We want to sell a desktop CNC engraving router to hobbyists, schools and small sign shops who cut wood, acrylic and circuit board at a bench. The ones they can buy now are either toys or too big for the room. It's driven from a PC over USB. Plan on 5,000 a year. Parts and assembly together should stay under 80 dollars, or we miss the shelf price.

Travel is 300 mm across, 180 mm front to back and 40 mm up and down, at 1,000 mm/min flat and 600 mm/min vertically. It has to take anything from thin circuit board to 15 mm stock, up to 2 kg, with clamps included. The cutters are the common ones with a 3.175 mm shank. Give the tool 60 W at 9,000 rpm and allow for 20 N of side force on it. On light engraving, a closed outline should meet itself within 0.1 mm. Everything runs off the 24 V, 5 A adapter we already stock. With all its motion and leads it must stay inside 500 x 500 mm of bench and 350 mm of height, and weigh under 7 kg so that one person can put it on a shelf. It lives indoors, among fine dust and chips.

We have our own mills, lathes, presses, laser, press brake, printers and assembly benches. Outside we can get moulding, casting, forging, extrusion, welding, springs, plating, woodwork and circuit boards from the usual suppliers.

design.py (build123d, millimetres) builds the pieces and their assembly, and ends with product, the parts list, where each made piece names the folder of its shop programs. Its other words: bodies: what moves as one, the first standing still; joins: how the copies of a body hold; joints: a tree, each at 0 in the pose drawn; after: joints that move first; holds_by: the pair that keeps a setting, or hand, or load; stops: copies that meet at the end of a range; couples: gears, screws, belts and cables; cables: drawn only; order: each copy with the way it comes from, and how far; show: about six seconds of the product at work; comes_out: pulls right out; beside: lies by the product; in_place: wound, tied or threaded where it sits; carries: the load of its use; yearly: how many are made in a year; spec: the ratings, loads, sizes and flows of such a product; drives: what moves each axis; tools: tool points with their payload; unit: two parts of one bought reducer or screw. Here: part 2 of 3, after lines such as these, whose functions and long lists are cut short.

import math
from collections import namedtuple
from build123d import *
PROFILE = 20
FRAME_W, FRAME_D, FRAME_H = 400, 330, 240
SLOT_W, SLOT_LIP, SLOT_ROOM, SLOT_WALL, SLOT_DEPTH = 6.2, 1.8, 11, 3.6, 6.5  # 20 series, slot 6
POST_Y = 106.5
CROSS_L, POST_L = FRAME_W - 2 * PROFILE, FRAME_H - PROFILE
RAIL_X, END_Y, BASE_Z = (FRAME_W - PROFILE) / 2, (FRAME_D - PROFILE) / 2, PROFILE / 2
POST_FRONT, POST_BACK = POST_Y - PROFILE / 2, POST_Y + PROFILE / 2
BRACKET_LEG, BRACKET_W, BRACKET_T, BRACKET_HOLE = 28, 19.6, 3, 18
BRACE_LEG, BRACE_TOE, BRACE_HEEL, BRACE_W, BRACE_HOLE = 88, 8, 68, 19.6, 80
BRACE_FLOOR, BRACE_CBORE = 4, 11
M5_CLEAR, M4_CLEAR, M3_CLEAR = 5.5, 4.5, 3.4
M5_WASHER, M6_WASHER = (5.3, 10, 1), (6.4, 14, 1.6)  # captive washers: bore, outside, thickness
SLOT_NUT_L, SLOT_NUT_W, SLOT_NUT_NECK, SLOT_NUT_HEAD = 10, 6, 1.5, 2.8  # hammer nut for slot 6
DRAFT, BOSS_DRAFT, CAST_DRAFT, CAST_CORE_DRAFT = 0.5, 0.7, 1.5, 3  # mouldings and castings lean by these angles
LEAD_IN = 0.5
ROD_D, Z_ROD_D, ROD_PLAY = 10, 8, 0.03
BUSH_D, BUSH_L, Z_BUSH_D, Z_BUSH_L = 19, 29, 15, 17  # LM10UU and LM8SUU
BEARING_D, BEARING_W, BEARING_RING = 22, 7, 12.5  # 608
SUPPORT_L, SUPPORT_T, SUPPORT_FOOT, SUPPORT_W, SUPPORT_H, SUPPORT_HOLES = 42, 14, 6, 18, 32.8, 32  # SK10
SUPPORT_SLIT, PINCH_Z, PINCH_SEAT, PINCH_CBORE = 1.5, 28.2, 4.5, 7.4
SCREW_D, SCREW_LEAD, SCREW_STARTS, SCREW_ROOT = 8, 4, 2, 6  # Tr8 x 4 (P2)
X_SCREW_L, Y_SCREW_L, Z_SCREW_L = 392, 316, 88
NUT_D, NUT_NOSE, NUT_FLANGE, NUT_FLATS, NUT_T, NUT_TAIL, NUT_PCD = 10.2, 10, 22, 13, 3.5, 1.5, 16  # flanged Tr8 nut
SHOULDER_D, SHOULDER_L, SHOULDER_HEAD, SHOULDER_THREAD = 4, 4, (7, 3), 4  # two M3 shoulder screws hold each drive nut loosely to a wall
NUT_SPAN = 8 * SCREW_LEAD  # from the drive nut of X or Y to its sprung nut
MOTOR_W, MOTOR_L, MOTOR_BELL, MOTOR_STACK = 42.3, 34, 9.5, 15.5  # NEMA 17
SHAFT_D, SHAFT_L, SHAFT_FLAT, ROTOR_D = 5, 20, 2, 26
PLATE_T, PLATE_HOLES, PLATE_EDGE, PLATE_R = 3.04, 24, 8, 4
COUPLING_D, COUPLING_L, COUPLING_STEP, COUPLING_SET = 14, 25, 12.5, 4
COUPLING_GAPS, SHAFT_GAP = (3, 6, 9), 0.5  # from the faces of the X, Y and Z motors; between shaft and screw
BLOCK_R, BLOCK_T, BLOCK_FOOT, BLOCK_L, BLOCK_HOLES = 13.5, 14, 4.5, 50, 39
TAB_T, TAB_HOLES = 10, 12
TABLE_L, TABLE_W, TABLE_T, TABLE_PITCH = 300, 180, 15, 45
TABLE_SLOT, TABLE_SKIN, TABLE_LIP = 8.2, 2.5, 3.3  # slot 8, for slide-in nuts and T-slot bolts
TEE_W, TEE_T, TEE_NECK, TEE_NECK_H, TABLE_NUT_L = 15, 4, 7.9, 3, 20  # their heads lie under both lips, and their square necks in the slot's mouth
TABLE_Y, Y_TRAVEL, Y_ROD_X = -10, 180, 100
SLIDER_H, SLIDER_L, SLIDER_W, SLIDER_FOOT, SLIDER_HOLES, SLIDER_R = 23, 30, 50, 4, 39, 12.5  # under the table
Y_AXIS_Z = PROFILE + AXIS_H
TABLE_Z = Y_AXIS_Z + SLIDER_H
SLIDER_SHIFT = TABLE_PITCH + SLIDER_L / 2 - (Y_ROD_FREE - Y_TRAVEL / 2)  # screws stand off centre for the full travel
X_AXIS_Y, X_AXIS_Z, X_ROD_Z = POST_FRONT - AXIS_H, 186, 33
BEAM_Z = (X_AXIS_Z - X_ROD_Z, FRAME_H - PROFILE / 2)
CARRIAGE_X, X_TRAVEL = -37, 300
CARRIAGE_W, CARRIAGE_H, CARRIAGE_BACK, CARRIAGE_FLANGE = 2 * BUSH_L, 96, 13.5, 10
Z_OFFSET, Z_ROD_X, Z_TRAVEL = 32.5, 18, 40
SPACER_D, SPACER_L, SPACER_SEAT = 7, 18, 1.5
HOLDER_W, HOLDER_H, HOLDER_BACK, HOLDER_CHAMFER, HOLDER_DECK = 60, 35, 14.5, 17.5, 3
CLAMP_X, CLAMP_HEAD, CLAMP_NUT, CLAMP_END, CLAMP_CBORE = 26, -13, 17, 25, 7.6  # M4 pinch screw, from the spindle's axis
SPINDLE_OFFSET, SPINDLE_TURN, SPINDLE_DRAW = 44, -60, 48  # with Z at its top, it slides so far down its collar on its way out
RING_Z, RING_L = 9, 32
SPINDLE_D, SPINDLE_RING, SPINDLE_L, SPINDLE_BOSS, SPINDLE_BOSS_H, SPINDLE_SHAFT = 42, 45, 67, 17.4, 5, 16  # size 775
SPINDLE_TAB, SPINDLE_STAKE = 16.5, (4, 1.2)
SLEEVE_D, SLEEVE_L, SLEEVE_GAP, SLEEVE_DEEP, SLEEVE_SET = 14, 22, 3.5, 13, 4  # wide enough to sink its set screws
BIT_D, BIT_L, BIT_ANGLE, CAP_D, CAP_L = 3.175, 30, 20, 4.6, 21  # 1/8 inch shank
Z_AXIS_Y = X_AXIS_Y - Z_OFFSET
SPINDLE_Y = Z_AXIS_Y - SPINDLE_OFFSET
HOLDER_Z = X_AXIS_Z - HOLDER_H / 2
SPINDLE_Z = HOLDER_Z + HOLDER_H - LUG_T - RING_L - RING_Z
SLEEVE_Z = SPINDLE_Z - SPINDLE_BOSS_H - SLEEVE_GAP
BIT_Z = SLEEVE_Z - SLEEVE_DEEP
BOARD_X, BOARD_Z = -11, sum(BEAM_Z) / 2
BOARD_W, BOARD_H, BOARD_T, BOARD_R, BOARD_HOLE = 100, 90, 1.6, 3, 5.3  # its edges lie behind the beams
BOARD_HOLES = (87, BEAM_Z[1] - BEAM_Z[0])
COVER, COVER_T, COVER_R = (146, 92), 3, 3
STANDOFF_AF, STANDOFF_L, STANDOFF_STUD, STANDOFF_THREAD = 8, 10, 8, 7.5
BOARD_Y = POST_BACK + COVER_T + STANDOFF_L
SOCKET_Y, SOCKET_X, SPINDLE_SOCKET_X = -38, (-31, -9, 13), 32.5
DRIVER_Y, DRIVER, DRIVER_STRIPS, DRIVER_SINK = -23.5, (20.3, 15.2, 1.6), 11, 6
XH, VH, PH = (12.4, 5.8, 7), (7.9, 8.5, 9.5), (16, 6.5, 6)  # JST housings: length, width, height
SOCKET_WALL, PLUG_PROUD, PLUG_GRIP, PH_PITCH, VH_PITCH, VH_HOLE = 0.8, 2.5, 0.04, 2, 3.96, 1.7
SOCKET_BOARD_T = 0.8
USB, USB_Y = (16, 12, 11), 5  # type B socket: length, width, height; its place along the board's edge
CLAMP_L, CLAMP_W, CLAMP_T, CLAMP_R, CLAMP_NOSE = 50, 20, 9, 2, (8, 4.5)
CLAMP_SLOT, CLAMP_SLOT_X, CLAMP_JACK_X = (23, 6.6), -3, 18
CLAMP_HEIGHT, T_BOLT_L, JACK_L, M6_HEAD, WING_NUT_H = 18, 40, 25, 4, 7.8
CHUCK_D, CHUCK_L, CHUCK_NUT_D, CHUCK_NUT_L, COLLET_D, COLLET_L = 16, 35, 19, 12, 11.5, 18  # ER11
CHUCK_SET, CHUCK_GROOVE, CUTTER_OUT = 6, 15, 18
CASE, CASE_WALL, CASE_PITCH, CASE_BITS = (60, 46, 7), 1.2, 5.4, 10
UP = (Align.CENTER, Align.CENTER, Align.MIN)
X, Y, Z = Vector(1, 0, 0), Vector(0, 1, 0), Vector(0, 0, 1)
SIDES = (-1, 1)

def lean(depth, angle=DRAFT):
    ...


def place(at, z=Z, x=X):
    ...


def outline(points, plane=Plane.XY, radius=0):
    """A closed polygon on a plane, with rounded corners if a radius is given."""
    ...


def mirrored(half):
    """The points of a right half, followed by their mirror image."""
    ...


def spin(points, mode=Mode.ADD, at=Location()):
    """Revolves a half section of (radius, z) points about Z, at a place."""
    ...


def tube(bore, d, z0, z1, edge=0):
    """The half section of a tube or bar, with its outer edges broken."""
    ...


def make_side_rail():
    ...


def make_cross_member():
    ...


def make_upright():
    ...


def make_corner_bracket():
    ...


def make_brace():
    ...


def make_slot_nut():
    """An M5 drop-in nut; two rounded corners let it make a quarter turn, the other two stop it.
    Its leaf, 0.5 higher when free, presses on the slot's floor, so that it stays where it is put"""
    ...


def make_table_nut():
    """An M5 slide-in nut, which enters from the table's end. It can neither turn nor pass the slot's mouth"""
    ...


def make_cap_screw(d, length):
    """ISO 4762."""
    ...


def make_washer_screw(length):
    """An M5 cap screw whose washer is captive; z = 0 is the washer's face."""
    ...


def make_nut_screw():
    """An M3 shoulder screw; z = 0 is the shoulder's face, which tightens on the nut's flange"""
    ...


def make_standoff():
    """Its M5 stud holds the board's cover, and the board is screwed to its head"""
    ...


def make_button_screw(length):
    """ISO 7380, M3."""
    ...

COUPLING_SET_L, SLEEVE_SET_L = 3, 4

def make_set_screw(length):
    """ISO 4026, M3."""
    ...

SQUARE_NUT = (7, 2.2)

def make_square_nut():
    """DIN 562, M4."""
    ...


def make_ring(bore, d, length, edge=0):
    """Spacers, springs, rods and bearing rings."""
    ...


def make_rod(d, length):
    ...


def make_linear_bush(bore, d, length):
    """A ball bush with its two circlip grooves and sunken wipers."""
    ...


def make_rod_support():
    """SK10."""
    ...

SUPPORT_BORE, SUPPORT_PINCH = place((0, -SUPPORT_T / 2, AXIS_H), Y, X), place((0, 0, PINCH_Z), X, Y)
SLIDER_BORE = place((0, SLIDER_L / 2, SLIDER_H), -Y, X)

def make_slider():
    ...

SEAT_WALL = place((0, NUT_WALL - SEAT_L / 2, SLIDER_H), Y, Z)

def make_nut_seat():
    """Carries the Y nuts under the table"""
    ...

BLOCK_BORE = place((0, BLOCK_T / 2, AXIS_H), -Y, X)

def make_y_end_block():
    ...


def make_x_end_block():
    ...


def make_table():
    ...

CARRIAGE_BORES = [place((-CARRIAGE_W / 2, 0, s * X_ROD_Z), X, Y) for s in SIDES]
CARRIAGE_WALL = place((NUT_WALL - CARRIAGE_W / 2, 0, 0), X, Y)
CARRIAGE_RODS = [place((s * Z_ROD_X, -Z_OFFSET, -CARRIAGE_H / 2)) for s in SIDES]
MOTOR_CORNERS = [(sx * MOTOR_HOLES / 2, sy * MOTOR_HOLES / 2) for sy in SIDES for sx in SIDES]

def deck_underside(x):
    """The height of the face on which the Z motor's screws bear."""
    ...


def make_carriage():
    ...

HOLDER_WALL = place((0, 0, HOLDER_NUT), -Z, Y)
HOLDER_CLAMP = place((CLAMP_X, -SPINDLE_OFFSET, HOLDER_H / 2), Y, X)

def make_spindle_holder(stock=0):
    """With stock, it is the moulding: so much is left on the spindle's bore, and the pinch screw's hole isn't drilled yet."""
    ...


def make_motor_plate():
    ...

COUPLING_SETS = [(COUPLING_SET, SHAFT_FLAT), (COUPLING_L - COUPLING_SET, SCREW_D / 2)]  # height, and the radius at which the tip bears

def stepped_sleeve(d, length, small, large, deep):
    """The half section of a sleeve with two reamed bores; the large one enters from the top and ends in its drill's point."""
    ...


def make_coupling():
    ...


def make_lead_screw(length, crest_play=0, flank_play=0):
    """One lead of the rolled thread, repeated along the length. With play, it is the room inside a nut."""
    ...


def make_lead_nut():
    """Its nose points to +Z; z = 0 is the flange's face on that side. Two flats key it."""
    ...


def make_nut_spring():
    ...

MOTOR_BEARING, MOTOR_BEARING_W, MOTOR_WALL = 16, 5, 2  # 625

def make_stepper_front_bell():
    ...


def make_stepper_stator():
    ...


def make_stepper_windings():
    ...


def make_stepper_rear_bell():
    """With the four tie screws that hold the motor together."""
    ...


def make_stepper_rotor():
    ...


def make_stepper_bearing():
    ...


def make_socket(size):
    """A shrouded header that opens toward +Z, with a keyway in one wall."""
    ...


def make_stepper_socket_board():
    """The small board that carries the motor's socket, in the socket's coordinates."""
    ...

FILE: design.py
def make_plug(size, ways, pitch):
    """Its mate, drawn in the socket's coordinates, with a key and the wires' holes."""
    length, width, height = size
    with BuildPart() as part:
        with Locations((0, 0, 1.5)):
            Box(length - 2 * SOCKET_WALL + PLUG_GRIP, width - 2 * SOCKET_WALL + PLUG_GRIP, height - 1.5 + PLUG_PROUD, align=UP)
        with Locations((0, -width / 2, 3.2)):
            Box(length / 3, width / 2, height - 3.2 + PLUG_PROUD, align=(Align.CENTER, Align.MIN, Align.MIN))
        with Locations((0, 0, height + PLUG_PROUD)):
            with GridLocations(pitch, 0, ways, 1):
                Hole(0.33 * pitch, 1)
    return part.part


# ---------------------------------------------------------------- Spindle
CAN_WALL, CAP_T, VENT_Z = 1.5, 1.5, 47.5


def make_spindle_can():
    r, inner, top = SPINDLE_D / 2, SPINDLE_D / 2 - CAN_WALL, SPINDLE_L
    with BuildPart() as part:
        spin([(4, -SPINDLE_BOSS_H), (SPINDLE_BOSS / 2, -SPINDLE_BOSS_H), (SPINDLE_BOSS / 2, 0), (r - 2, 0), (r - 0.6, 0.6), (r, 2), (r, RING_Z), (SPINDLE_RING / 2, RING_Z), (SPINDLE_RING / 2, RING_Z + RING_L), (r, RING_Z + RING_L), (r, top), (inner, top), (inner, CAN_WALL), (MOTOR_BEARING / 2, CAN_WALL), (MOTOR_BEARING / 2, 0.7 - SPINDLE_BOSS_H), (4, 0.7 - SPINDLE_BOSS_H)])
        for way in (X, Y):  # cooling vents beside the fan
            with BuildSketch(Plane(origin=Z * VENT_Z, x_dir=Z, z_dir=way)):
                RectangleRounded(7.5, 16, 2)
            extrude(amount=SPINDLE_D, both=True, mode=Mode.SUBTRACT)
        with BuildSketch():
            with GridLocations(29, 0, 2, 1):
                Circle(2)
            with PolarLocations(14, 4, start_angle=45):
                SlotOverall(8, 3.5, rotation=90)
        extrude(amount=CAN_WALL, mode=Mode.SUBTRACT)
        with Locations((0, 0, top)):  # the rim is staked over the end cap
            with PolarLocations(r, 6):
                Box(2 * CAN_WALL - 1, SPINDLE_STAKE[0], 2 * SPINDLE_STAKE[1], mode=Mode.SUBTRACT)
    return part.part


def make_spindle_magnet():
    """One of two ferrite arcs"""
    with BuildPart() as part:
        revolve(outline(tube(29, SPINDLE_D - 2 * CAN_WALL, RING_Z, RING_Z + RING_L - 1), Plane.XZ), Axis.Z, 140)
    return part.part


def make_spindle_end_cap():
    low = SPINDLE_L - CAP_T
    with BuildPart() as part:
        spin([(SHAFT_D / 2 + 0.02, low - 2), (6, low - 2), (6, low), (SPINDLE_D / 2 - CAN_WALL, low), (SPINDLE_D / 2 - CAN_WALL, SPINDLE_L), (7.5, SPINDLE_L), (7.5, SPINDLE_L + 2.5), (6.5, SPINDLE_L + 3.5), (SHAFT_D / 2 + 0.02, SPINDLE_L + 3.5)])
        with BuildSketch(Plane.XY.offset(low)):
            with PolarLocations(11, 4, start_angle=45):
                SlotOverall(8, 2.6, rotation=90)
            with PolarLocations(16.5, 4, start_angle=45):
                Circle(1.2)
        extrude(amount=CAP_T, mode=Mode.SUBTRACT)
        with Locations((0, 0, SPINDLE_L)):
            with GridLocations(2 * SPINDLE_TAB, 0, 2, 1):
                Box(4, 7, 1, align=UP)
                Box(0.5, 4.8, 8, align=UP)  # 4.8 push-on tabs
    return part.part


def make_spindle_armature():
    """Shaft, five-pole core, winding heads, fan and commutator"""
    with BuildPart() as part:
        with BuildSketch(Plane.XY.offset(RING_Z + 2)):
            Circle(14)
            with PolarLocations(12, 5):
                Rectangle(6, 2, mode=Mode.SUBTRACT)
        extrude(amount=RING_L - 6)
        spin(tube(0, 24, RING_Z - 3, RING_Z + RING_L + 1, 2.5))
        spin(tube(0, SHAFT_D, -SPINDLE_BOSS_H - SPINDLE_SHAFT, SPINDLE_L + 5.5, 0.3))
        spin(tube(0, 7, 0.7 - SPINDLE_BOSS_H + MOTOR_BEARING_W, RING_Z))
        spin(tube(0, 36, VENT_Z + 3, VENT_Z + 4))
        with Locations((0, 0, VENT_Z - 3)):
            with PolarLocations(12.5, 9):
                Box(10, 0.8, 6, align=UP)
        spin(tube(0, 11, VENT_Z + 4, SPINDLE_L - CAP_T - 2.1))
    return part.part


TERMINAL_L = 15


def make_spindle_terminal():
    """A 4.8 push-on receptacle in its clear sleeve."""
    with BuildPart() as part:
        with BuildSketch():
            RectangleRounded(4.2, 7.4, 1.6)
        extrude(amount=9)
        spin(tube(0, 4, 9, TERMINAL_L))
        Box(0.5 - PLUG_GRIP, 4.8, 7.2, align=UP, mode=Mode.SUBTRACT)
    return part.part


SLEEVE = (SLEEVE_D, SLEEVE_L, BIT_D, SHAFT_D, SLEEVE_DEEP)
SLEEVE_SETS = [(SLEEVE_L - SLEEVE_SET, SHAFT_D / 2), (SLEEVE_SET, BIT_D / 2)]


def make_tool_sleeve():
    with BuildPart() as part:
        spin(stepped_sleeve(*SLEEVE))
        for z, _ in SLEEVE_SETS:
            spin(tube(0, 3, -SLEEVE_D, SLEEVE_D), Mode.SUBTRACT, place((0, 0, z), X, Y))
    return part.part


BIT_POINT = (BIT_D - 0.1) / 2 / math.tan(math.radians(BIT_ANGLE / 2))


def make_engraving_bit():
    """A half-round V cutter with a 0.1 tip; z = 0 is the end of its 3.175 shank."""
    with BuildPart() as part:
        spin([(0, -BIT_L), (0.05, -BIT_L), (BIT_D / 2, BIT_POINT - BIT_L), (BIT_D / 2, -0.3), (BIT_D / 2 - 0.3, 0), (0, 0)])
        with Locations((0, 0, -BIT_L)):
            Box(BIT_D, BIT_D, BIT_POINT + 2, align=(Align.CENTER, Align.MIN, Align.MIN), mode=Mode.SUBTRACT)
    return part.part


def make_bit_cap():
    """In the bit's coordinates."""
    low = -BIT_L - 1.5
    with BuildPart() as part:
        spin(tube(0, CAP_D, low, low + CAP_L))
        fillet(part.edges().filter_by(GeomType.CIRCLE).sort_by(Axis.Z)[0], CAP_D / 2 - 0.3)
        spin([(0, -BIT_L), (0.6, -BIT_L), (BIT_D / 2, 2 - BIT_L), (BIT_D / 2, 0), (0, 0)], Mode.SUBTRACT)
    return part.part


# ---------------------------------------------------------------- Controller
def make_controller_board():
    with BuildPart() as part:
        with BuildSketch():
            RectangleRounded(BOARD_W, BOARD_H, BOARD_R)
            with GridLocations(*BOARD_HOLES, 2, 2):
                Circle(BOARD_HOLE / 2, mode=Mode.SUBTRACT)
            with Locations((SPINDLE_SOCKET_X, SOCKET_Y)):
                with GridLocations(VH_PITCH, 0, 2, 1):
                    Circle(VH_HOLE / 2, mode=Mode.SUBTRACT)
        extrude(amount=BOARD_T)
    return part.part


def make_board_cover():
    """Lies on the backs of the beams, and keeps chips off the board's solder side."""
    with BuildPart() as part:
        with BuildSketch():
            RectangleRounded(*COVER, COVER_R)
            with GridLocations(*BOARD_HOLES, 2, 2):
                Circle(M5_CLEAR / 2, mode=Mode.SUBTRACT)
        extrude(amount=COVER_T)
    return part.part


def make_usb_socket():
    """A type B socket that opens toward +X."""
    length, width, height = USB
    with BuildPart() as part:
        Box(length, width, height, align=UP)
        with Locations((length / 2, 0, height / 2)):
            Box(18, 8.5, 7.8, mode=Mode.SUBTRACT)
        with Locations((length / 2 - 10, 0, height / 2)):
            Box(9, 5.6, 3.2, align=(Align.MIN, Align.CENTER, Align.CENTER))
    return part.part


def make_driver_module():
    """An A4988 module with its heat sink and trimmer, in its two socket strips"""
    with BuildPart() as part:
        with GridLocations(0, 12.7, 1, 2):
            Box(DRIVER[0], 2.5, DRIVER_STRIPS, align=UP)
        with Locations((0, 0, DRIVER_STRIPS)):
            Box(*DRIVER, align=UP)
        with Locations((1.5, 0, DRIVER_STRIPS + DRIVER[2])):
            Box(9, 9, 2.2, align=UP)
            with GridLocations(2, 0, 5, 1):
                Box(0.8, 9, DRIVER_SINK, align=UP)
        with Locations((-7.5, 2, DRIVER_STRIPS + DRIVER[2])):
            Cylinder(1.6, 1.2, align=UP)
    return part.part


LEAD_D, CORE_D, WIRE_D = 4.5, 1.3, 2.2  # a stepper's sleeved lead, each of its four cores, and a spindle wire
TIE_W, TIE_T, TIE_LEAD, TIE_LOOP, TIE_BUNDLE = 2.5, 1, LEAD_D, 6.8, 9
ANCHOR_PAD, ANCHOR_FOOT, ANCHOR_RISE = (12, 12, 2), 1.5, 7


def make_cable_tie(bundle):
    with BuildPart() as part:
        spin(tube(bundle, bundle + 2 * TIE_T, -TIE_W / 2, TIE_W / 2))
        with Locations((bundle / 2 + TIE_T / 2, 0, 0)):
            Box(3.5, 4, 4, align=(Align.MIN, Align.CENTER, Align.CENTER))
    return part.part


def make_tie_anchor(bundle):
    """A tie on a foot that locks in a slot with a quarter turn, and pinches its lips; the lead runs along the slot"""
    with BuildPart() as part:
        with BuildSketch(Plane.XY.offset(-SLOT_LIP)) as plan:
            Rectangle(SLOT_NUT_W, SLOT_NUT_L)
            fillet([v for v in plan.vertices() if v.X * v.Y > 0], SLOT_NUT_W / 2)
        extrude(amount=-ANCHOR_FOOT)
        spin(tube(0, SLOT_NUT_W - 0.1, -SLOT_LIP, 0))
        Box(*ANCHOR_PAD, align=UP)
        Box(TIE_W + 2, bundle, ANCHOR_RISE - bundle / 2 - TIE_T / 2, align=UP)
        spin(tube(bundle, bundle + 2 * TIE_T, -TIE_W / 2, TIE_W / 2), at=place((0, 0, ANCHOR_RISE), X, Y))
    return part.part


# ---------------------------------------------------------------- What comes with the machine
def clamp_casting():
    nose = -CLAMP_L / 2
    with BuildPart() as part:
        with BuildSketch():
            RectangleRounded(CLAMP_L, CLAMP_W, CLAMP_R)
        extrude(amount=CLAMP_T, taper=CAST_DRAFT)
        extrude(outline([(nose, CLAMP_T - CLAMP_NOSE[1]), (nose + CLAMP_NOSE[0], CLAMP_T), (nose, CLAMP_T)], Plane.XZ), amount=CLAMP_W, both=True, mode=Mode.SUBTRACT)
        with BuildSketch(Plane(origin=(CLAMP_SLOT_X, 0, CLAMP_T), x_dir=X, z_dir=-Z)):
            SlotOverall(*[size + 2 * lean(CLAMP_T, CAST_CORE_DRAFT) for size in CLAMP_SLOT])
        extrude(amount=CLAMP_T, taper=CAST_CORE_DRAFT, mode=Mode.SUBTRACT)
    return part.part


def make_clamp_plate():
    with BuildPart() as part:
        add(clamp_casting())
        with Locations((CLAMP_JACK_X, 0)):
            Hole(6 / 2)
    return part.part


def m6_shank(length):
    return [(0, -length), (2.4, -length), (3, 0.6 - length), (3, 0), (0, 0)]


def make_jack_screw():
    """ISO 4017, M6."""
    with BuildPart() as part:
        with BuildSketch():
            RegularPolygon(10 / 2, 6, major_radius=False)
        extrude(amount=M6_HEAD)
        spin(m6_shank(JACK_L))
    return part.part


def make_t_bolt():
    """It slides in from the table's end. Its square neck stops it in the slot's mouth, and its head in the slot's floor when it drops."""
    with BuildPart() as part:
        with BuildSketch():
            RectangleRounded(TEE_W, TEE_W, 1)
        extrude(amount=TEE_T)
        with BuildSketch():
            Rectangle(TEE_NECK, TEE_NECK)
        extrude(amount=-TEE_NECK_H)
        spin(m6_shank(T_BOLT_L))
    return part.part


def make_wing_nut():
    """DIN 315, M6, with a captive washer under z = 0."""
    bore, outside, thickness = M6_WASHER
    with BuildPart() as part:
        spin([(0, 0), (6, 0), (4.8, WING_NUT_H), (0, WING_NUT_H)])
        extrude(outline(mirrored([(5.5, 2.8), (15, 13.8), (10.2, 15.6), (4, 7.6)]), Plane.XZ), amount=1.2, both=True)
        Hole(6 / 2)
        spin(tube(bore, outside, -thickness, 0))
    return part.part


CHUCK_THREAD, COLLET_Z = 9, CHUCK_L + 4.5 - COLLET_L
COLLET_CONE = 13.5


def make_chuck_body():
    """ER11 on a 5 mm motor shaft: an 8 degree seat and an M14 x 0.75 nose."""
    nose, small = CHUCK_L - CHUCK_THREAD, COLLET_D / 2 - lean(COLLET_CONE, 8)
    with BuildPart() as part:
        spin([(SHAFT_D / 2, 0), (CHUCK_D / 2 - LEAD_IN, 0), (CHUCK_D / 2, LEAD_IN), (CHUCK_D / 2, nose - 1.5), (6.4, nose - 1.5), (6.4, nose), (7, nose), (7, CHUCK_L), (COLLET_D / 2, CHUCK_L), (small, COLLET_Z), (small, COLLET_Z - 3), (SHAFT_D / 2, COLLET_Z - 3)])
        with Locations((0, 0, nose - 7)):
            with GridLocations(CHUCK_D + 1, 0, 2, 1):
                Box(4, CHUCK_D, 6, mode=Mode.SUBTRACT)
        spin(tube(CHUCK_D - 0.6, CHUCK_D + 1, CHUCK_GROOVE, CHUCK_GROOVE + 0.6), Mode.SUBTRACT)
        spin(tube(0, 3, -CHUCK_D, CHUCK_D), Mode.SUBTRACT, place((0, 0, CHUCK_SET), X, Y))
    return part.part


def make_collet():
    with BuildPart() as part:
        spin([(BIT_D / 2, 0), (COLLET_D / 2 - lean(COLLET_CONE, 8), 0), (COLLET_D / 2, COLLET_CONE), (4.7, COLLET_CONE), (4.7, 15.3), (5.5, 15.3), (3.9, COLLET_L), (BIT_D / 2, COLLET_L)])
        with Locations((0, 0, 2.5)):
            with PolarLocations(0, 2, angular_range=180):
                Box(COLLET_D + 1, 0.4, COLLET_L, align=UP, mode=Mode.SUBTRACT)
    return part.part


def make_chuck_nut():
    """In the collet's coordinates."""
    low = COLLET_L - CHUCK_NUT_L
    with BuildPart() as part:
        with BuildSketch(Plane.XY.offset(low + 5)):
            RegularPolygon(17 / 2, 6, major_radius=False)
        extrude(amount=CHUCK_NUT_L - 5)
        spin(tube(0, CHUCK_NUT_D, low, low + 5))
        spin(tube(0, CHUCK_NUT_D, low, COLLET_L, 1), Mode.INTERSECT)
        spin([(0, low), (7, low), (7, 15.3), (5.5, 15.3), (3.9, COLLET_L), (0, COLLET_L)], Mode.SUBTRACT)
    return part.part


def make_bit_case():
    with BuildPart() as part:
        with BuildSketch():
            RectangleRounded(*CASE[:2], 3)
        extrude(amount=CASE[2])
        with BuildSketch(Plane.XY.offset(CASE_WALL + CAP_D / 2)):
            RectangleRounded(CASE[0] - 2 * CASE_WALL, CASE[1] - 2 * CASE_WALL, 2)
        extrude(amount=CASE[2], mode=Mode.SUBTRACT)
        with Locations((0, 0, CASE_WALL + CAP_D / 2)):
            with GridLocations(CASE_PITCH, 0, CASE_BITS, 1):
                Cylinder(CAP_D / 2, CASE[1] - 2 * CASE_WALL - 2, rotation=(90, 0, 0), mode=Mode.SUBTRACT)
    return part.part


# ---------------------------------------------------------------- Where everything stands
# A fixing is an M5 screw and a slot nut: the piece that it holds, the screw, the profile, a point on that profile's face,
# the face's normal, the slot's direction, and the thickness under the head.
Fixing = namedtuple("Fixing", "piece screw host at normal along grip")
FIXINGS = []
PLAIN, SHORT, LONG, STUD = "Screw M5x8", "Screw M5x10", "Screw M5x12", "Board spacer"
WASHER_SCREWS = {SHORT: 10, LONG: 12}


def fix(piece, screw, host, at, normal, along, grip, spacing=0):
    for s in SIDES if spacing else (0,):
        FIXINGS.append(Fixing(piece, screw, host, Vector(at) + along * (s * spacing / 2), normal, along, grip))


RAILS, POSTS = {-1: "Side rail-1", 1: "Side rail-2"}, {-1: "Upright-1", 1: "Upright-2"}
FRONT, MIDDLE, REAR, LOWER_BEAM, TOP_BEAM = (f"Cross member-{k}" for k in range(1, 6))
CROSS_MEMBERS = [(-END_Y, BASE_Z), (POST_Y, BASE_Z), (END_Y, BASE_Z), (POST_Y, BEAM_Z[0]), (POST_Y, BEAM_Z[1])]

# Brackets: the corner, then each leg's direction and the profile that it lies on
CORNERS = []
for s in SIDES:
    inner = s * CROSS_L / 2
    CORNERS += [((inner, PROFILE / 2 - END_Y, BASE_Z), X * -s, FRONT, Y, RAILS[s]),
                ((inner, POST_FRONT, BASE_Z), X * -s, MIDDLE, -Y, RAILS[s]),
                ((inner, END_Y - PROFILE / 2, BASE_Z), X * -s, REAR, -Y, RAILS[s]),
                ((inner, POST_Y, BEAM_Z[0] + PROFILE / 2), X * -s, LOWER_BEAM, Z, POSTS[s]),
                ((inner, POST_Y, BEAM_Z[1] - PROFILE / 2), X * -s, TOP_BEAM, -Z, POSTS[s]),
                ((s * RAIL_X, POST_FRONT, PROFILE), -Y, RAILS[s], Z, POSTS[s]),
                ((s * RAIL_X, POST_BACK, PROFILE), Y, RAILS[s], Z, POSTS[s]),
                ((inner, POST_Y, PROFILE), X * -s, MIDDLE, Z, POSTS[s])]
for k, (corner, u, u_host, v, v_host) in enumerate(CORNERS, 1):
    fix(f"Corner bracket-{k}", PLAIN, u_host, u * BRACKET_HOLE + corner, v, u, BRACKET_T)
    fix(f"Corner bracket-{k}", PLAIN, v_host, v * BRACKET_HOLE + corner, u, v, BRACKET_T)
for k, s in enumerate(SIDES, 1):
    fix(f"Brace-{k}", SHORT, RAILS[s], (s * RAIL_X, POST_FRONT - BRACE_HOLE, PROFILE), Z, Y, BRACE_FLOOR)
    fix(f"Brace-{k}", SHORT, POSTS[s], (s * RAIL_X, POST_FRONT, PROFILE + BRACE_HOLE), -Y, Z, BRACE_FLOOR)

# Supports: the middle of the sole, its normal, the slot's direction, the profile and the rod
SUPPORTS = [((sx * Y_ROD_X, sy * END_Y, PROFILE), Z, X, FRONT if sy < 0 else REAR, f"Y rod-{k}") for k, sx in enumerate(SIDES, 1) for sy in SIDES]
SUPPORTS += [((sx * RAIL_X, POST_FRONT, X_AXIS_Z + sz * X_ROD_Z), -Y, Z, POSTS[sx], f"X rod-{k}") for k, sz in enumerate(SIDES, 1) for sx in SIDES]
for k, (at, normal, along, host, _) in enumerate(SUPPORTS, 1):
    fix(f"Rod support-{k}", LONG, host, at, normal, along, SUPPORT_FOOT, SUPPORT_HOLES)
SUPPORT_AT = [place(at, normal, along) for at, normal, along, *_ in SUPPORTS]

SLIDERS = [(sx * Y_ROD_X, sy) for sx in SIDES for sy in SIDES]
SLIDER_AT = [place((x, TABLE_Y + sy * (TABLE_PITCH - SLIDER_SHIFT), TABLE_Z), -Z, X * -sy) for x, sy in SLIDERS]
for k, (x, sy) in enumerate(SLIDERS, 1):
    fix(f"Slider-{k}", LONG, "Table-1", (x, TABLE_Y + sy * TABLE_PITCH, TABLE_Z), -Z, X, SLIDER_FOOT, SLIDER_HOLES)
SEAT_AT = place((0, TABLE_Y, TABLE_Z), -Z, X)
fix("Nut seat-1", LONG, "Table-1", SEAT_AT.position, -Z, X, SLIDER_FOOT, SLIDER_HOLES)

Y_BLOCK_AT, X_BLOCK_AT = place((0, -END_Y, PROFILE)), place((-FRAME_W / 2, X_AXIS_Y, X_AXIS_Z), -X, Y)
fix("Y end block-1", SHORT, FRONT, Y_BLOCK_AT.position, Z, X, BLOCK_FOOT, BLOCK_HOLES)
fix("X end block-1", SHORT, POSTS[-1], (-FRAME_W / 2, POST_Y, X_AXIS_Z), -X, Z, BLOCK_FOOT, TAB_HOLES)
fix("Motor plate-1", PLAIN, POSTS[1], (FRAME_W / 2, POST_Y, X_AXIS_Z), X, Z, PLATE_T, PLATE_HOLES)
fix("Motor plate-2", PLAIN, REAR, (0, FRAME_D / 2, BASE_Z), Y, X, PLATE_T, PLATE_HOLES)
for host, z in zip((LOWER_BEAM, TOP_BEAM), BEAM_Z):
    fix("Board cover-1", STUD, host, (BOARD_X, POST_BACK, z), Y, X, COVER_T, BOARD_HOLES[0])

FRAME_FIXINGS, TABLE_FIXINGS = [f for f in FIXINGS if f.host != "Table-1"], [f for f in FIXINGS if f.host == "Table-1"]
BY_SCREW = {screw: [f for f in FIXINGS if f.screw == screw] for screw in (PLAIN, SHORT, LONG, STUD)}
HEAD_AT = {screw: [place(f.at + f.normal * f.grip, f.normal, f.along) for f in some] for screw, some in BY_SCREW.items()}

CARRIAGE_AT, HOLDER_AT = Pos(CARRIAGE_X, X_AXIS_Y, X_AXIS_Z), Pos(CARRIAGE_X, Z_AXIS_Y, HOLDER_Z)
SPINDLE_AT = Pos(CARRIAGE_X, SPINDLE_Y, SPINDLE_Z) * Rot(0, 0, SPINDLE_TURN)
SLEEVE_AT, BIT_AT = Pos(CARRIAGE_X, SPINDLE_Y, SLEEVE_Z - SLEEVE_L) * Rot(0, 0, 45), Pos(CARRIAGE_X, SPINDLE_Y, BIT_Z)
BOARD_AT = place((BOARD_X, BOARD_Y, BOARD_Z), Y, -X)


def screwed(at, nut):
    """A place, turned about its Z until a thread that starts there runs in the nut's."""
    seen = Plane(at.inverse() * nut)
    return at * Rot(0, 0, math.degrees(math.atan2(seen.x_dir.Y, seen.x_dir.X)) - 360 * seen.origin.Z / SCREW_LEAD)

# The three drives, X, Y and Z: Z of each place is the shaft, +Y the side of the motor's socket
MOTOR_AT = [place((FRAME_W / 2 + PLATE_T, X_AXIS_Y, X_AXIS_Z), -X, -Y), place((0, FRAME_D / 2 + PLATE_T, Y_AXIS_Z), -Y, Z), place((CARRIAGE_X, Z_AXIS_Y, X_AXIS_Z + CARRIAGE_H / 2 - SPACER_SEAT + SPACER_L), -Z, -X)]
PLATE_AT = [MOTOR_AT[0] * Rot(0, 0, -90), MOTOR_AT[1] * Rot(0, 0, -90)]
MOTOR_SOCKET = place((0, MOTOR_W / 2, SOCKET_BOARD_T + PH[1] / 2 - MOTOR_L), Y, X)
NUT_WALL_AT = [CARRIAGE_AT * CARRIAGE_WALL, SEAT_AT * SEAT_WALL, HOLDER_AT * HOLDER_WALL]
# The spindle's weight keeps the Z wall on its drive nut. On X and Y the spring does so, from the pocket's far wall through the sprung nut and the screw
DRIVE_NUT_AT = [at * Pos(0, 0, NUT_T) for at in NUT_WALL_AT]
SPRUNG_NUT_AT = [at * Pos(0, 0, NUT_SPAN) for at in DRIVE_NUT_AT[:2]]
CRESTS = [gap + COUPLING_L - COUPLING_SET + SCREW_LEAD / SCREW_STARTS / 2 for gap in COUPLING_GAPS]  # each set screw bears on a crest
ROTOR_AT = [screwed(at * Pos(0, 0, z), nut) * Pos(0, 0, -z) * Rot(0, 0, 180) for at, z, nut in zip(MOTOR_AT, CRESTS, DRIVE_NUT_AT)]
COUPLING_AT = [at * Pos(0, 0, gap) for at, gap in zip(ROTOR_AT, COUPLING_GAPS)]
SCREW_AT = [screwed(at * Pos(0, 0, max(SHAFT_L + SHAFT_GAP, gap + COUPLING_STEP + 0.5)), nut) for at, gap, nut in zip(MOTOR_AT, COUPLING_GAPS, DRIVE_NUT_AT)]
END_BEARING_AT = [X_BLOCK_AT, Y_BLOCK_AT * BLOCK_BORE]
BOARD_SOCKET_AT = [BOARD_AT * Pos(x, SOCKET_Y, BOARD_T) for x in SOCKET_X]
SPINDLE_SOCKET_AT = BOARD_AT * Pos(SPINDLE_SOCKET_X, SOCKET_Y, BOARD_T)
TERMINAL_AT = [SPINDLE_AT * Pos(s * SPINDLE_TAB, 0, SPINDLE_L + 1) for s in (1, -1)]


def set_screw_at(at, z, radius, side=1):
    return at * place((side * radius, 0, z), X * side, Y)


COUPLING_SET_AT = [set_screw_at(at, z, tip + COUPLING_SET_L) for at in COUPLING_AT for z, tip in COUPLING_SETS]
SLEEVE_SET_AT = [set_screw_at(SLEEVE_AT, z, tip + SLEEVE_SET_L, s) for z, tip in SLEEVE_SETS for s in SIDES]

# Tie anchors hold the leads to the frame, out of the table's way and ahead of the board's plugs
# Each: its profile, a point on that profile's face, the face's normal and the slot's direction. The first two take the Y lead, the third the X lead, the fourth the loop, and the last two hold the X and Y leads up under the lower beam.
BUNDLE_X = (125, 70)
ANCHORS = [(REAR, (150, END_Y, PROFILE), Z, X), (POSTS[1], (RAIL_X, POST_BACK, 72), Y, Z), (POSTS[1], (RAIL_X, POST_BACK, 160), Y, Z), (LOWER_BEAM, (110, POST_BACK, BEAM_Z[0]), Y, X),
           *[(LOWER_BEAM, (x, POST_Y, BEAM_Z[0] - PROFILE / 2), -Z, X) for x in BUNDLE_X]]
ANCHOR_AT = [place(at, normal, along) for _, at, normal, along in ANCHORS]


def through_anchor(k, way=1):
    return [tuple((ANCHOR_AT[k] * Pos(way * x, 0, ANCHOR_RISE)).position) for x in (-ANCHOR_PAD[0] / 2, 0, ANCHOR_PAD[0] / 2)]


# The free loop of the Z lead bows out behind the gantry, round the board. From its first tie to its anchor it is 400 long,
# of which the carriage draws 340 at its left stop. From its anchor it goes round the bends of the X and Y leads to its plug.
# These two run as a bundle against the lower beam, and their clips are 52 clear of the table.
BUNDLE_Y, BUNDLE_Z = POST_Y, BEAM_Z[0] - PROFILE / 2 - ANCHOR_RISE
FREE_LOOP = [(-35, 85, 275), (-33, 96, 267), (-27, 117, 258), (-19, 152, 247), (-17, 194, 228), (-8, 230, 203), (20, 245, 164), (46, 222, 136), (90, 178, 135), (126, 149, 148), (131, 135, 152)]
LOOP = [*FREE_LOOP, *through_anchor(3, -1), (84, 130, 151), (64, 150, 149), (42, 167, 148), (14, 173, 148), (-10, 167, 151)]


def beside(path, k, angle, off, toward=Z):
    """A place off a path's k-th point, at an angle round it from a direction; its Z runs along the path."""
    way = (Vector(path[min(k + 1, len(path) - 1)]) - Vector(path[max(k - 1, 0)])).normalized()
    return place(path[k], way, way.cross(toward).cross(way)) * Rot(0, 0, angle) * Pos(off, 0)


TIE_AT = [beside(LOOP, k, 0, WIRE_D / 2) * Rot(0, 0, 180) for k in (1, 4, 16)]

# The accessories lie on the bench beside the machine
WORK_CLAMP_AT = [Pos(275, -25, CLAMP_HEIGHT) * Rot(0, 0, 90 * k) * Pos(8, 36) for k in range(4)]
CHUCK_AT, CASE_AT = Pos(-260, -75), Pos(45, -235) * Rot(0, 0, 45)
SPARE_BIT_AT = [CASE_AT * place(((k - (CASE_BITS - 1) / 2) * CASE_PITCH, (-1) ** k * -11.5, CASE_WALL + CAP_D / 2), Y * -(-1) ** k, X) for k in range(CASE_BITS)]

if __name__ == "__main__":
    side_rail, cross_member, upright, bracket, brace = make_side_rail(), make_cross_member(), make_upright(), make_corner_bracket(), make_brace()
    slot_nut, table_nut, support, slider = make_slot_nut(), make_table_nut(), make_rod_support(), make_slider()
    plain_screw, short_screw, long_screw = make_cap_screw(5, 8), make_washer_screw(WASHER_SCREWS[SHORT]), make_washer_screw(WASHER_SCREWS[LONG])
    pinch_screw, plate_screw, z_motor_screw, nut_screw = make_cap_screw(4, 12), make_button_screw(6), make_cap_screw(3, 25), make_nut_screw()
    x_rod, y_rod, z_rod = make_rod(ROD_D, FRAME_W), make_rod(ROD_D, FRAME_D), make_rod(Z_ROD_D, CARRIAGE_H)
    bush, z_bush = make_linear_bush(ROD_D, BUSH_D, BUSH_L), make_linear_bush(Z_ROD_D, Z_BUSH_D, Z_BUSH_L)
    outer_ring, inner_ring = make_ring(BEARING_RING + 0.1, BEARING_D, BEARING_W, 0.3), make_ring(SCREW_D, BEARING_RING, BEARING_W)
    front_bell, stator, windings, rear_bell = make_stepper_front_bell(), make_stepper_stator(), make_stepper_windings(), make_stepper_rear_bell()
    rotor, motor_bearing, motor_socket, motor_plug = make_stepper_rotor(), make_stepper_bearing(), make_socket(PH), make_plug(PH, 6, PH_PITCH)
    plate, coupling, lead_nut, spring = make_motor_plate(), make_coupling(), make_lead_nut(), make_nut_spring()
    coupling_set, sleeve_set, magnet, terminal = make_set_screw(COUPLING_SET_L), make_set_screw(SLEEVE_SET_L), make_spindle_magnet(), make_spindle_terminal()
    spacer, standoff = make_ring(3.2, SPACER_D, SPACER_L), make_standoff()
    board_socket, board_plug, driver = make_socket(XH), make_plug(XH, 4, 2.5), make_driver_module()
    bit, cap, tie = make_engraving_bit(), make_bit_cap(), make_cable_tie(TIE_LOOP)
    clamp_plate, t_bolt, jack_screw, wing_nut = make_clamp_plate(), make_t_bolt(), make_jack_screw(), make_wing_nut()
    socket_board, lead_anchor, loop_anchor, bundle_anchor = make_stepper_socket_board(), make_tie_anchor(TIE_LEAD), make_tie_anchor(TIE_LOOP), make_tie_anchor(TIE_BUNDLE)
    assembly = Compound(children=[
        *[place((s * RAIL_X, -FRAME_D / 2, BASE_Z), Y, X) * side_rail for s in SIDES],  # Side rail
        *[place((-CROSS_L / 2, y, z), X, Y) * cross_member for y, z in CROSS_MEMBERS],  # Cross member
        *[Pos(s * RAIL_X, POST_Y, PROFILE) * upright for s in SIDES],  # Upright
        *[place(corner, u + v, u - v) * bracket for corner, u, _, v, _ in CORNERS],  # Corner bracket
        *[place((s * RAIL_X, POST_FRONT, PROFILE), -X, -Y) * brace for s in SIDES],  # Brace
        *[place(f.at, f.normal, f.along) * slot_nut for f in FRAME_FIXINGS],  # Slot nut
        *[place(f.at, f.normal, f.along) * table_nut for f in TABLE_FIXINGS],  # Table nut
        *[at * plain_screw for at in HEAD_AT[PLAIN]],  # Screw M5x8
        *[at * short_screw for at in HEAD_AT[SHORT]],  # Screw M5x10
        *[at * long_screw for at in HEAD_AT[LONG]],  # Screw M5x12
        *[at * support for at in SUPPORT_AT],  # Rod support
        *[at * SUPPORT_PINCH * Pos(0, 0, PINCH_SEAT) * pinch_screw for at in SUPPORT_AT],  # Pinch screw
        *[place((s * Y_ROD_X, -FRAME_D / 2, Y_AXIS_Z), Y, X) * y_rod for s in SIDES],  # Y rod
        *[place((-FRAME_W / 2, X_AXIS_Y, X_AXIS_Z + s * X_ROD_Z), X, Y) * x_rod for s in SIDES],  # X rod
        place((-TABLE_L / 2, TABLE_Y, TABLE_Z + TABLE_T / 2), X, Y) * make_table(),  # Table-1
        *[at * slider for at in SLIDER_AT],  # Slider
        *[at * SLIDER_BORE * bush for at in SLIDER_AT],  # Linear bush
        SEAT_AT * make_nut_seat(),  # Nut seat-1
        Y_BLOCK_AT * make_y_end_block(),  # Y end block-1
        X_BLOCK_AT * make_x_end_block(),  # X end block-1
        *[at * outer_ring for at in END_BEARING_AT],  # End bearing outer ring
        *[at * inner_ring for at in END_BEARING_AT],  # End bearing inner ring
        CARRIAGE_AT * make_carriage(),  # Carriage-1
        *[CARRIAGE_AT * at * Pos(0, 0, z) * bush for at in CARRIAGE_BORES for z in (0, BUSH_L)],  # Linear bush
        *[CARRIAGE_AT * at * z_rod for at in CARRIAGE_RODS],  # Z rod
        HOLDER_AT * make_spindle_holder(),  # Spindle holder-1
        *[HOLDER_AT * Pos(s * Z_ROD_X, 0, z) * z_bush for s in SIDES for z in (0, HOLDER_H - Z_BUSH_L)],  # Z bush
        HOLDER_AT * HOLDER_CLAMP * Pos(0, 0, CLAMP_HEAD) * Rot(180, 0, 0) * make_cap_screw(4, 35),  # Clamp screw-1
        HOLDER_AT * HOLDER_CLAMP * Pos(0, 0, CLAMP_NUT) * make_square_nut(),  # Clamp nut-1
        *[at * plate for at in PLATE_AT],  # Motor plate
        *[at * Pos(x, y, PLATE_T) * plate_screw for at in PLATE_AT for x, y in MOTOR_CORNERS],  # Motor screw
        *[CARRIAGE_AT * Pos(x, y - Z_OFFSET, CARRIAGE_H / 2 - SPACER_SEAT) * spacer for x, y in MOTOR_CORNERS],  # Motor spacer
        *[CARRIAGE_AT * Pos(x, y - Z_OFFSET, deck_underside(x + 2)) * Rot(180, 0, 0) * z_motor_screw for x, y in MOTOR_CORNERS],  # Z motor screw
        *[at * front_bell for at in MOTOR_AT],  # Stepper front bell
        *[at * stator for at in MOTOR_AT],  # Stepper stator
        *[at * windings for at in MOTOR_AT],  # Stepper windings
        *[at * rear_bell for at in MOTOR_AT],  # Stepper rear bell
        *[at * Pos(0, 0, z) * motor_bearing for at in MOTOR_AT for z in (-MOTOR_BEARING_W, 1 - MOTOR_L)],  # Stepper bearing
        *[at * MOTOR_SOCKET * motor_socket for at in MOTOR_AT],  # Stepper socket
        *[at * MOTOR_SOCKET * socket_board for at in MOTOR_AT],  # Stepper socket board
        *[at * rotor for at in ROTOR_AT],  # Stepper rotor
        *[at * coupling for at in COUPLING_AT],  # Coupling
        *[at * coupling_set for at in COUPLING_SET_AT],  # Coupling set screw
        SCREW_AT[0] * make_lead_screw(X_SCREW_L),  # X lead screw-1
        SCREW_AT[1] * make_lead_screw(Y_SCREW_L),  # Y lead screw-1
        SCREW_AT[2] * make_lead_screw(Z_SCREW_L),  # Z lead screw-1
        *[at * lead_nut for at in DRIVE_NUT_AT + SPRUNG_NUT_AT],  # Lead nut
        *[at * place((s * NUT_PCD / 2, 0, 0), -Z) * nut_screw for at in NUT_WALL_AT for s in SIDES],  # Nut screw
        *[at * spring for at in SPRUNG_NUT_AT],  # Nut spring
        SPINDLE_AT * make_spindle_can(),  # Spindle can-1
        *[SPINDLE_AT * Rot(0, 0, turn) * magnet for turn in (20, 200)],  # Spindle magnet
        SPINDLE_AT * Pos(0, 0, 0.7 - SPINDLE_BOSS_H) * motor_bearing,  # Spindle bearing-1
        SPINDLE_AT * make_spindle_end_cap(),  # Spindle end cap-1
        SPINDLE_AT * make_spindle_armature(),  # Spindle armature-1
        SLEEVE_AT * make_tool_sleeve(),  # Tool sleeve-1
        *[at * sleeve_set for at in SLEEVE_SET_AT],  # Sleeve set screw
        BIT_AT * bit,  # Engraving bit-1
        BIT_AT * cap,  # Bit cap-1
        BOARD_AT * Pos(0, 0, -STANDOFF_L - COVER_T) * make_board_cover(),  # Board cover-1
        *[at * standoff for at in HEAD_AT[STUD]],  # Board spacer
        BOARD_AT * make_controller_board(),  # Controller board-1
        *[at * Pos(0, 0, STANDOFF_L + BOARD_T) * plain_screw for at in HEAD_AT[STUD]],  # Screw M5x8
        *[BOARD_AT * Pos(x, DRIVER_Y, BOARD_T) * driver for x in SOCKET_X],  # Driver module
        *[at * board_socket for at in BOARD_SOCKET_AT],  # Motor socket
        SPINDLE_SOCKET_AT * make_socket(VH),  # Spindle socket-1
        BOARD_AT * Pos((BOARD_W - USB[0]) / 2, USB_Y, BOARD_T) * make_usb_socket(),  # USB socket-1
        *[at * board_plug for at in BOARD_SOCKET_AT],  # Board plug
        SPINDLE_SOCKET_AT * make_plug(VH, 2, VH_PITCH),  # Spindle plug-1
        *[at * MOTOR_SOCKET * motor_plug for at in MOTOR_AT],  # Motor plug
        *[at * terminal for at in TERMINAL_AT],  # Spindle terminal
        *[at * tie for at in TIE_AT],  # Cable tie
        *[at * lead_anchor for at in ANCHOR_AT[:3]],  # Lead anchor
        ANCHOR_AT[3] * loop_anchor,  # Loop anchor-1
        *[at * bundle_anchor for at in ANCHOR_AT[4:]],  # Bundle anchor
        *[at * clamp_plate for at in WORK_CLAMP_AT],  # Clamp plate
        *[at * place((CLAMP_SLOT_X, 0, TEE_T - CLAMP_HEIGHT), -Z, Y) * t_bolt for at in WORK_CLAMP_AT],  # T-bolt
        *[at * place((CLAMP_JACK_X, 0, M6_HEAD - CLAMP_HEIGHT), -Z) * jack_screw for at in WORK_CLAMP_AT],  # Jack screw
        *[at * place((CLAMP_SLOT_X, 0, CLAMP_T + M6_WASHER[2]), Z, Y) * wing_nut for at in WORK_CLAMP_AT],  # Wing nut
        CHUCK_AT * make_chuck_body(),  # Chuck body-1
        CHUCK_AT * Pos(0, 0, COLLET_Z) * make_collet(),  # Collet-1
        CHUCK_AT * Pos(0, 0, COLLET_Z) * make_chuck_nut(),  # Chuck nut-1
        *[set_screw_at(CHUCK_AT, CHUCK_SET, CHUCK_D / 2, s) * sleeve_set for s in SIDES],  # Chuck set screw
        CHUCK_AT * place((0, 0, COLLET_Z + COLLET_L + CUTTER_OUT - BIT_L), -Z) * bit,  # Chuck cutter-1
        CASE_AT * make_bit_case(),  # Bit case-1
        *[at * bit for at in SPARE_BIT_AT],  # Engraving bit
        *[at * cap for at in SPARE_BIT_AT],  # Bit cap
    ])


# ---------------------------------------------------------------- The product
def copies(piece, *numbers):
    return [f"{piece}-{n}" for n in numbers]


def nut_of(f):
    return f"Table nut-{TABLE_FIXINGS.index(f) + 1}" if f in TABLE_FIXINGS else f"Slot nut-{FRAME_FIXINGS.index(f) + 1}"


def screw_of(f):
    return f"{f.screw}-{BY_SCREW[f.screw].index(f) + 1}"


def xyz(v):
    return [round(c, 3) + 0 for c in v]


def point(at, x=0, y=0, z=0):
    return xyz((at * Pos(x, y, z)).position)


def axis_of(at):
    return Plane(at).z_dir


def put(names, way=None, travel=30):
    step = {"put": [names] if isinstance(names, str) else names}
    return step if way is None else {**step, "from": xyz(way), "travel": travel}


def group(name, *steps):
    return {"group": name, "steps": list(steps)}


def nuts(host):
    """Each hammer nut is pushed into its slot and makes a quarter turn; its leaf holds it there until its screw comes."""
    return [{**put(nut_of(f), f.normal, 10), "turn": {"at": xyz(f.at), "axis": xyz(f.normal), "angle": 90}} for f in FIXINGS if f.host == host]


def screws(pieces, hosts=None):
    some = [f for f in FIXINGS if f.piece in pieces and (hosts is None or f.host in hosts)]
    ways = dict.fromkeys(tuple(xyz(f.normal)) for f in some)
    return [put([screw_of(f) for f in some if tuple(xyz(f.normal)) == way], way, 18 + max(f.grip for f in some)) for way in ways]


def corner_screws(pieces, host, aside):
    """The screws that close a frame come in from one side, then go along their axis."""
    some = [f for f in FIXINGS if f.piece in pieces and f.host == host]
    return {"put": [screw_of(f) for f in some], "path": [xyz(some[0].normal * 28), xyz(aside * 40)]}


def brackets(first=None, second=None):
    """The brackets whose first and second legs lie on these profiles; a leg with none given may lie on any."""
    return [f"Corner bracket-{k}" for k, (_, _, a, _, b) in enumerate(CORNERS, 1) if (not first or a in first) and (not second or b in second)]


def bracketed(host, others, way):
    some = brackets([host], others)
    return [put(host), *nuts(host), put(some, way), *screws(some, [host])]


def stepper(k):
    return [*(f"Stepper {part}-{k}" for part in ("front bell", "stator", "windings", "rear bell", "socket", "socket board")), *copies("Stepper bearing", 2 * k - 1, 2 * k)]


def set_screw(n):
    return put(f"Coupling set screw-{n}", axis_of(COUPLING_SET_AT[n - 1]), 8)


def motor_steps(k):
    shaft = axis_of(MOTOR_AT[k - 1])
    plate = [put(f"Motor plate-{k}", shaft), put(copies("Motor screw", *range(4 * k - 3, 4 * k + 1)), shaft, 12)] if k < 3 else []
    return [put([*stepper(k), f"Stepper rotor-{k}"]), *plate, put(f"Coupling-{k}", shaft), set_screw(2 * k - 1)]


def lead_nuts(k, *way_in):
    """The drive nut is hung on its wall by its shoulder screws; on X and Y the spring and the sprung nut follow it into the pocket."""
    way = axis_of(NUT_WALL_AT[k - 1])
    into = lambda name, travel: {"put": [name], "path": [xyz(way * travel), *way_in]} if way_in else put(name, way, 45)
    pair = [into(f"Nut spring-{k}", -1), into(f"Lead nut-{k + 3}", -NUT_NOSE - 1)] if k < 3 else []
    return [into(f"Lead nut-{k}", NUT_TAIL + 1), put(copies("Nut screw", 2 * k - 1, 2 * k), -way, 20), *pair]


def screw_in(k, way, travel):
    return {**put(f"{'XYZ'[k - 1]} lead screw-1", way, travel), "lead": SCREW_LEAD, "at": point(SCREW_AT[k - 1])}


def supported(k, way):
    """A rod goes through its bushes, and a support slides on to each end."""
    return [put(SUPPORTS[2 * k - 1][-1], way, FRAME_W), put(f"Rod support-{2 * k - 1}", -way), put(f"Rod support-{2 * k}", way)]


def clamped(k):
    """Its supports are screwed down, and then pinched, while the next rod's are not yet in the driver's way."""
    return [*screws(copies("Rod support", 2 * k - 1, 2 * k)), put(copies("Pinch screw", 2 * k - 1, 2 * k), SUPPORTS[2 * k - 1][2], 20)]


def slid_in(name, piece, way, *steps):
    """The nuts are started on a piece's screws, and it slides into the table's slot from one end; then the screws are tightened."""
    some = [f for f in TABLE_FIXINGS if f.piece == piece]
    return [group(name, put(piece), *steps, *screws([piece]), put([nut_of(f) for f in some], Z, 12)), put(f"@{name}", way, TABLE_L / 2 + SLIDER_W)]


def anchor(k, name):
    _, at, normal, _ = ANCHORS[k]
    return {**put(name, normal, 10), "turn": {"at": list(at), "axis": xyz(normal), "angle": 90}}


def end_bearing(k):
    return put([f"End bearing outer ring-{k}", f"End bearing inner ring-{k}"], -axis_of(END_BEARING_AT[k - 1]), 12)


def thread(d, pitch, start, end, male=False):
    return {"male": male, "d": d, "pitch": pitch, "from": list(start), "to": list(end)}


def made(folder, material, finish, **more):
    return {"folder": folder, "material": material, "finish": finish, **more}


def bought(name, material, finish, grams, **more):
    return {"bought": name, "material": material, "finish": finish, "grams": grams, **more}


def washer_screw(length, grams):
    tip = M5_WASHER[2] - length
    return bought(f"socket cap screw M5x{length} with captive washer, ISO 10644", STEEL, "zinc steel", grams, threads=[thread(5, 0.8, (0, 0, 0), (0, 0, tip), True)])


PLASTIC, GREY, ALUMINIUM, STEEL = "ABS", "#8e9194 plastic", "aluminium 6063-T6", "steel C45"
NYLON = "PA6-GF30"  # for the pieces that bear the small screws of the drives, and the spindle's heat
STEPPER = "NEMA 17 stepper motor 42 x 34, 1.8 degrees, 1.3 A, 0.25 N m"
SPINDLE = "775 brushed DC motor 24 V, 60 W rated, 120 W peak, 9000 rpm, with suppression capacitors"
LEAD_SCREW = "lead screw Tr8x4 (P2, two starts) with its brass nuts, flange 22 x 13 with two M3 holes"
BITS = "carbide V engraving bits 3.175 x 30, 20 degrees, 0.1 tip, with their caps and case"
CHUCK = "ER11 chuck for a 5 mm shaft, with two set screws, 3.175 collet, nut and cutter"
SPARE_BITS = [f"{piece}-{k + 2}" for piece in ("Engraving bit", "Bit cap") for k in range(CASE_BITS)]
CHUCK_PARTS = ["Chuck body-1", "Collet-1", "Chuck nut-1", *copies("Chuck set screw", 1, 2), "Chuck cutter-1"]
WORK_CLAMPS = [f"{piece}-{k}" for piece in ("Clamp plate", "T-bolt", "Jack screw", "Wing nut") for k in range(1, 5)]
ANCHOR_NAMES = [*copies("Lead anchor", 1, 2, 3), "Loop anchor-1", *copies("Bundle anchor", 1, 2)]
BOARD_SCREWS = [f"{PLAIN}-{len(BY_SCREW[PLAIN]) + k}" for k in range(1, 5)]
END_BRACKETS, MIDDLE_BRACKETS, FOOT_BRACKETS = brackets([FRONT, REAR]), brackets([MIDDLE], RAILS.values()), brackets([*RAILS.values(), MIDDLE], POSTS.values())
BEAM_BRACKETS = brackets([LOWER_BEAM, TOP_BEAM])
SPINDLE_CASE = ["Spindle can-1", *copies("Spindle magnet", 1, 2), "Spindle bearing-1", "Spindle end cap-1"]
THRUST, STALL_THRUST, FEED, Z_FEED = 90, 135, 1000 / 60, 600 / 60  # N at 35% screw efficiency; mm a second
CORES = [(-2.5, "black plastic"), (-0.5, "#1f8f4e plastic"), (0.5, "#d0202a plastic"), (2.5, "#1f4fb8 plastic")]  # each with its place in the motor's plug, in pitches
BOARD_PLUG_TOP = [point(at, z=XH[2] + PLUG_PROUD) for at in BOARD_SOCKET_AT]


def run(body, *points):
    return [[body, list(p)] for p in points]


def stepper_lead(k, body, bare, *sleeved):
    """Four cores leave the motor's plug, and run together into the sleeve that goes on to the board."""
    plug = MOTOR_AT[k] * MOTOR_SOCKET * Pos(0, 0, PH[2] + PLUG_PROUD)
    cores = [{"d": CORE_D, "finish": finish, "through": [[body, point(plug, pin * PH_PITCH), xyz(axis_of(plug))], *run(body, *[point(beside(bare, n, 90 * turn, 0.75 * CORE_D, Plane(plug).y_dir)) for n in range(len(bare))])]}
             for turn, (pin, finish) in enumerate(CORES)]
    return [*cores, {"d": LEAD_D, "finish": "black rubber", "through": [[body, list(bare[-1])], *sleeved, ["frame", BOARD_PLUG_TOP[k], [0, -1, 0]]]}]


def bundled(side):
    return [(x, BUNDLE_Y + side * LEAD_D / 2, BUNDLE_Z) for x in (BUNDLE_X[0], sum(BUNDLE_X) / 2, BUNDLE_X[1])]


def spindle_wire(k, finish, over_motor, to_plug):
    """It arches past the Z motor, with slack for the holder's travel, then lies against the Z lead."""
    along = [point(beside(LOOP, n, 20 * SIDES[k], (LEAD_D + WIRE_D) / 2)) for n in range(1, len(LOOP) - 1)]
    return {"d": WIRE_D, "finish": finish, "through": [["spindle case", point(TERMINAL_AT[k], z=TERMINAL_L), [0, 0, 1]], *run("carriage", *over_motor, *along[:2]), *run("frame", *along[2:], *to_plug),
                                                       ["frame", point(SPINDLE_SOCKET_AT, (k - 0.5) * VH_PITCH, z=VH[2] + PLUG_PROUD), [0, -1, 0]]]}


product = {
    "name": "Desktop CNC engraving router",
    "yearly": 5000,
    "pieces": {
        "Side rail": made("side_rail", ALUMINIUM, "aluminium"),
        "Cross member": made("cross_member", ALUMINIUM, "aluminium"),
        "Upright": made("upright", ALUMINIUM, "aluminium"),
        "Table": made("table", ALUMINIUM, "aluminium"),
        "Corner bracket": made("corner_bracket", "aluminium A380", "aluminium"),
        "Brace": made("brace", PLASTIC, GREY),
        "Slider": made("slider", PLASTIC, GREY),
        "Nut seat": made("nut_seat", NYLON, GREY),
        "Y end block": made("y_end_block", PLASTIC, GREY),
        "X end block": made("x_end_block", PLASTIC, GREY),
        "Carriage": made("carriage", NYLON, GREY),
        "Spindle holder": made("spindle_holder", NYLON, GREY),
        "Motor plate": made("motor_plate", "aluminium 5052-H32", "aluminium"),
        "Coupling": made("coupling", "aluminium 6061-T6", "#1558b8 anodised aluminium"),
        "Tool sleeve": made("tool_sleeve", "brass C360", "brass"),
        "Nut spring": made("nut_spring", "spring steel", "steel"),
        "Board cover": made("board_cover", "acrylic", "#a9d6f2 clear"),
        "Clamp plate": made("clamp_plate", "aluminium A380", "aluminium", threads=[thread(6, 1, (CLAMP_JACK_X, 0, 0), (CLAMP_JACK_X, 0, CLAMP_T))]),
        "Controller board": made("controller_board", "FR4", "#7a1c38 plastic"),
        "Rod support": bought("shaft support SK10", ALUMINIUM, "aluminium", 24, threads=[thread(4, 0.7, (-SUPPORT_SLIT / 2, 0, PINCH_Z), (-SUPPORT_W / 2, 0, PINCH_Z))]),
        "Slot nut": bought("hammer nut M5 for slot 6, with spring leaf", STEEL, "zinc steel", 1.2, threads=[thread(5, 0.8, (0, 0, SLOT_NUT_NECK - SLOT_LIP), (0, 0, -SLOT_LIP - SLOT_NUT_HEAD))]),
        "Table nut": bought("slide-in T-slot nut M5 for slot 8, 15 x 20", STEEL, "zinc steel", 11, threads=[thread(5, 0.8, (0, 0, TEE_NECK_H - TABLE_LIP), (0, 0, -TABLE_LIP - TEE_T))]),
        PLAIN: {"bought": "ISO4762 M5x8", "finish": "zinc steel"},

        SHORT: washer_screw(WASHER_SCREWS[SHORT], 3.9),
        LONG: washer_screw(WASHER_SCREWS[LONG], 4.2),
        "Pinch screw": {"bought": "ISO4762 M4x12", "finish": "blackened steel"},
        "Motor screw": {"bought": "ISO7380 M3x6", "finish": "zinc steel"},
        "Nut screw": bought("socket shoulder screw M3, shoulder 4 x 4, thread 4 long with thread lock patch", STEEL, "zinc steel", 1.4, threads=[thread(3, 0.5, (0, 0, 0), (0, 0, -SHOULDER_THREAD), True)]),
        "Z motor screw": {"bought": "ISO4762 M3x25", "finish": "zinc steel"},
        "Clamp screw": {"bought": "ISO4762 M4x35", "finish": "zinc steel"},
        "Clamp nut": bought("square nut M4, DIN 562", STEEL, "zinc steel", 0.6, threads=[thread(4, 0.7, (0, 0, 0), (0, 0, SQUARE_NUT[1]))]),
        "Coupling set screw": {"bought": "ISO4026 M3x3", "finish": "blackened steel"},
        "Sleeve set screw": {"bought": "ISO4026 M3x4", "finish": "blackened steel"},
        "Motor spacer": bought("nylon spacer 3.2 x 7 x 18", "PA6", "#e6e2cf plastic", 0.6),
        STUD: bought("nylon hexagon standoff M5 x 10, male and female", "PA6", "#e6e2cf plastic", 0.7,
                     threads=[thread(5, 0.8, (0, 0, 0), (0, 0, -STANDOFF_STUD), True), thread(5, 0.8, (0, 0, STANDOFF_L), (0, 0, STANDOFF_L - STANDOFF_THREAD))]),
        "Driver module": bought("A4988 stepper driver module 35 V 2 A, with heat sink and socket strips", "FR4", "#b3261e plastic", 3.5),
        "Cable tie": bought("cable tie 2.5 x 100", "PA6", "white plastic", 0.2),
        "Bundle anchor": bought("twist-in cable clip for slot 6, with tie 2.5 x 120", "PA6", "black plastic", 0.8),
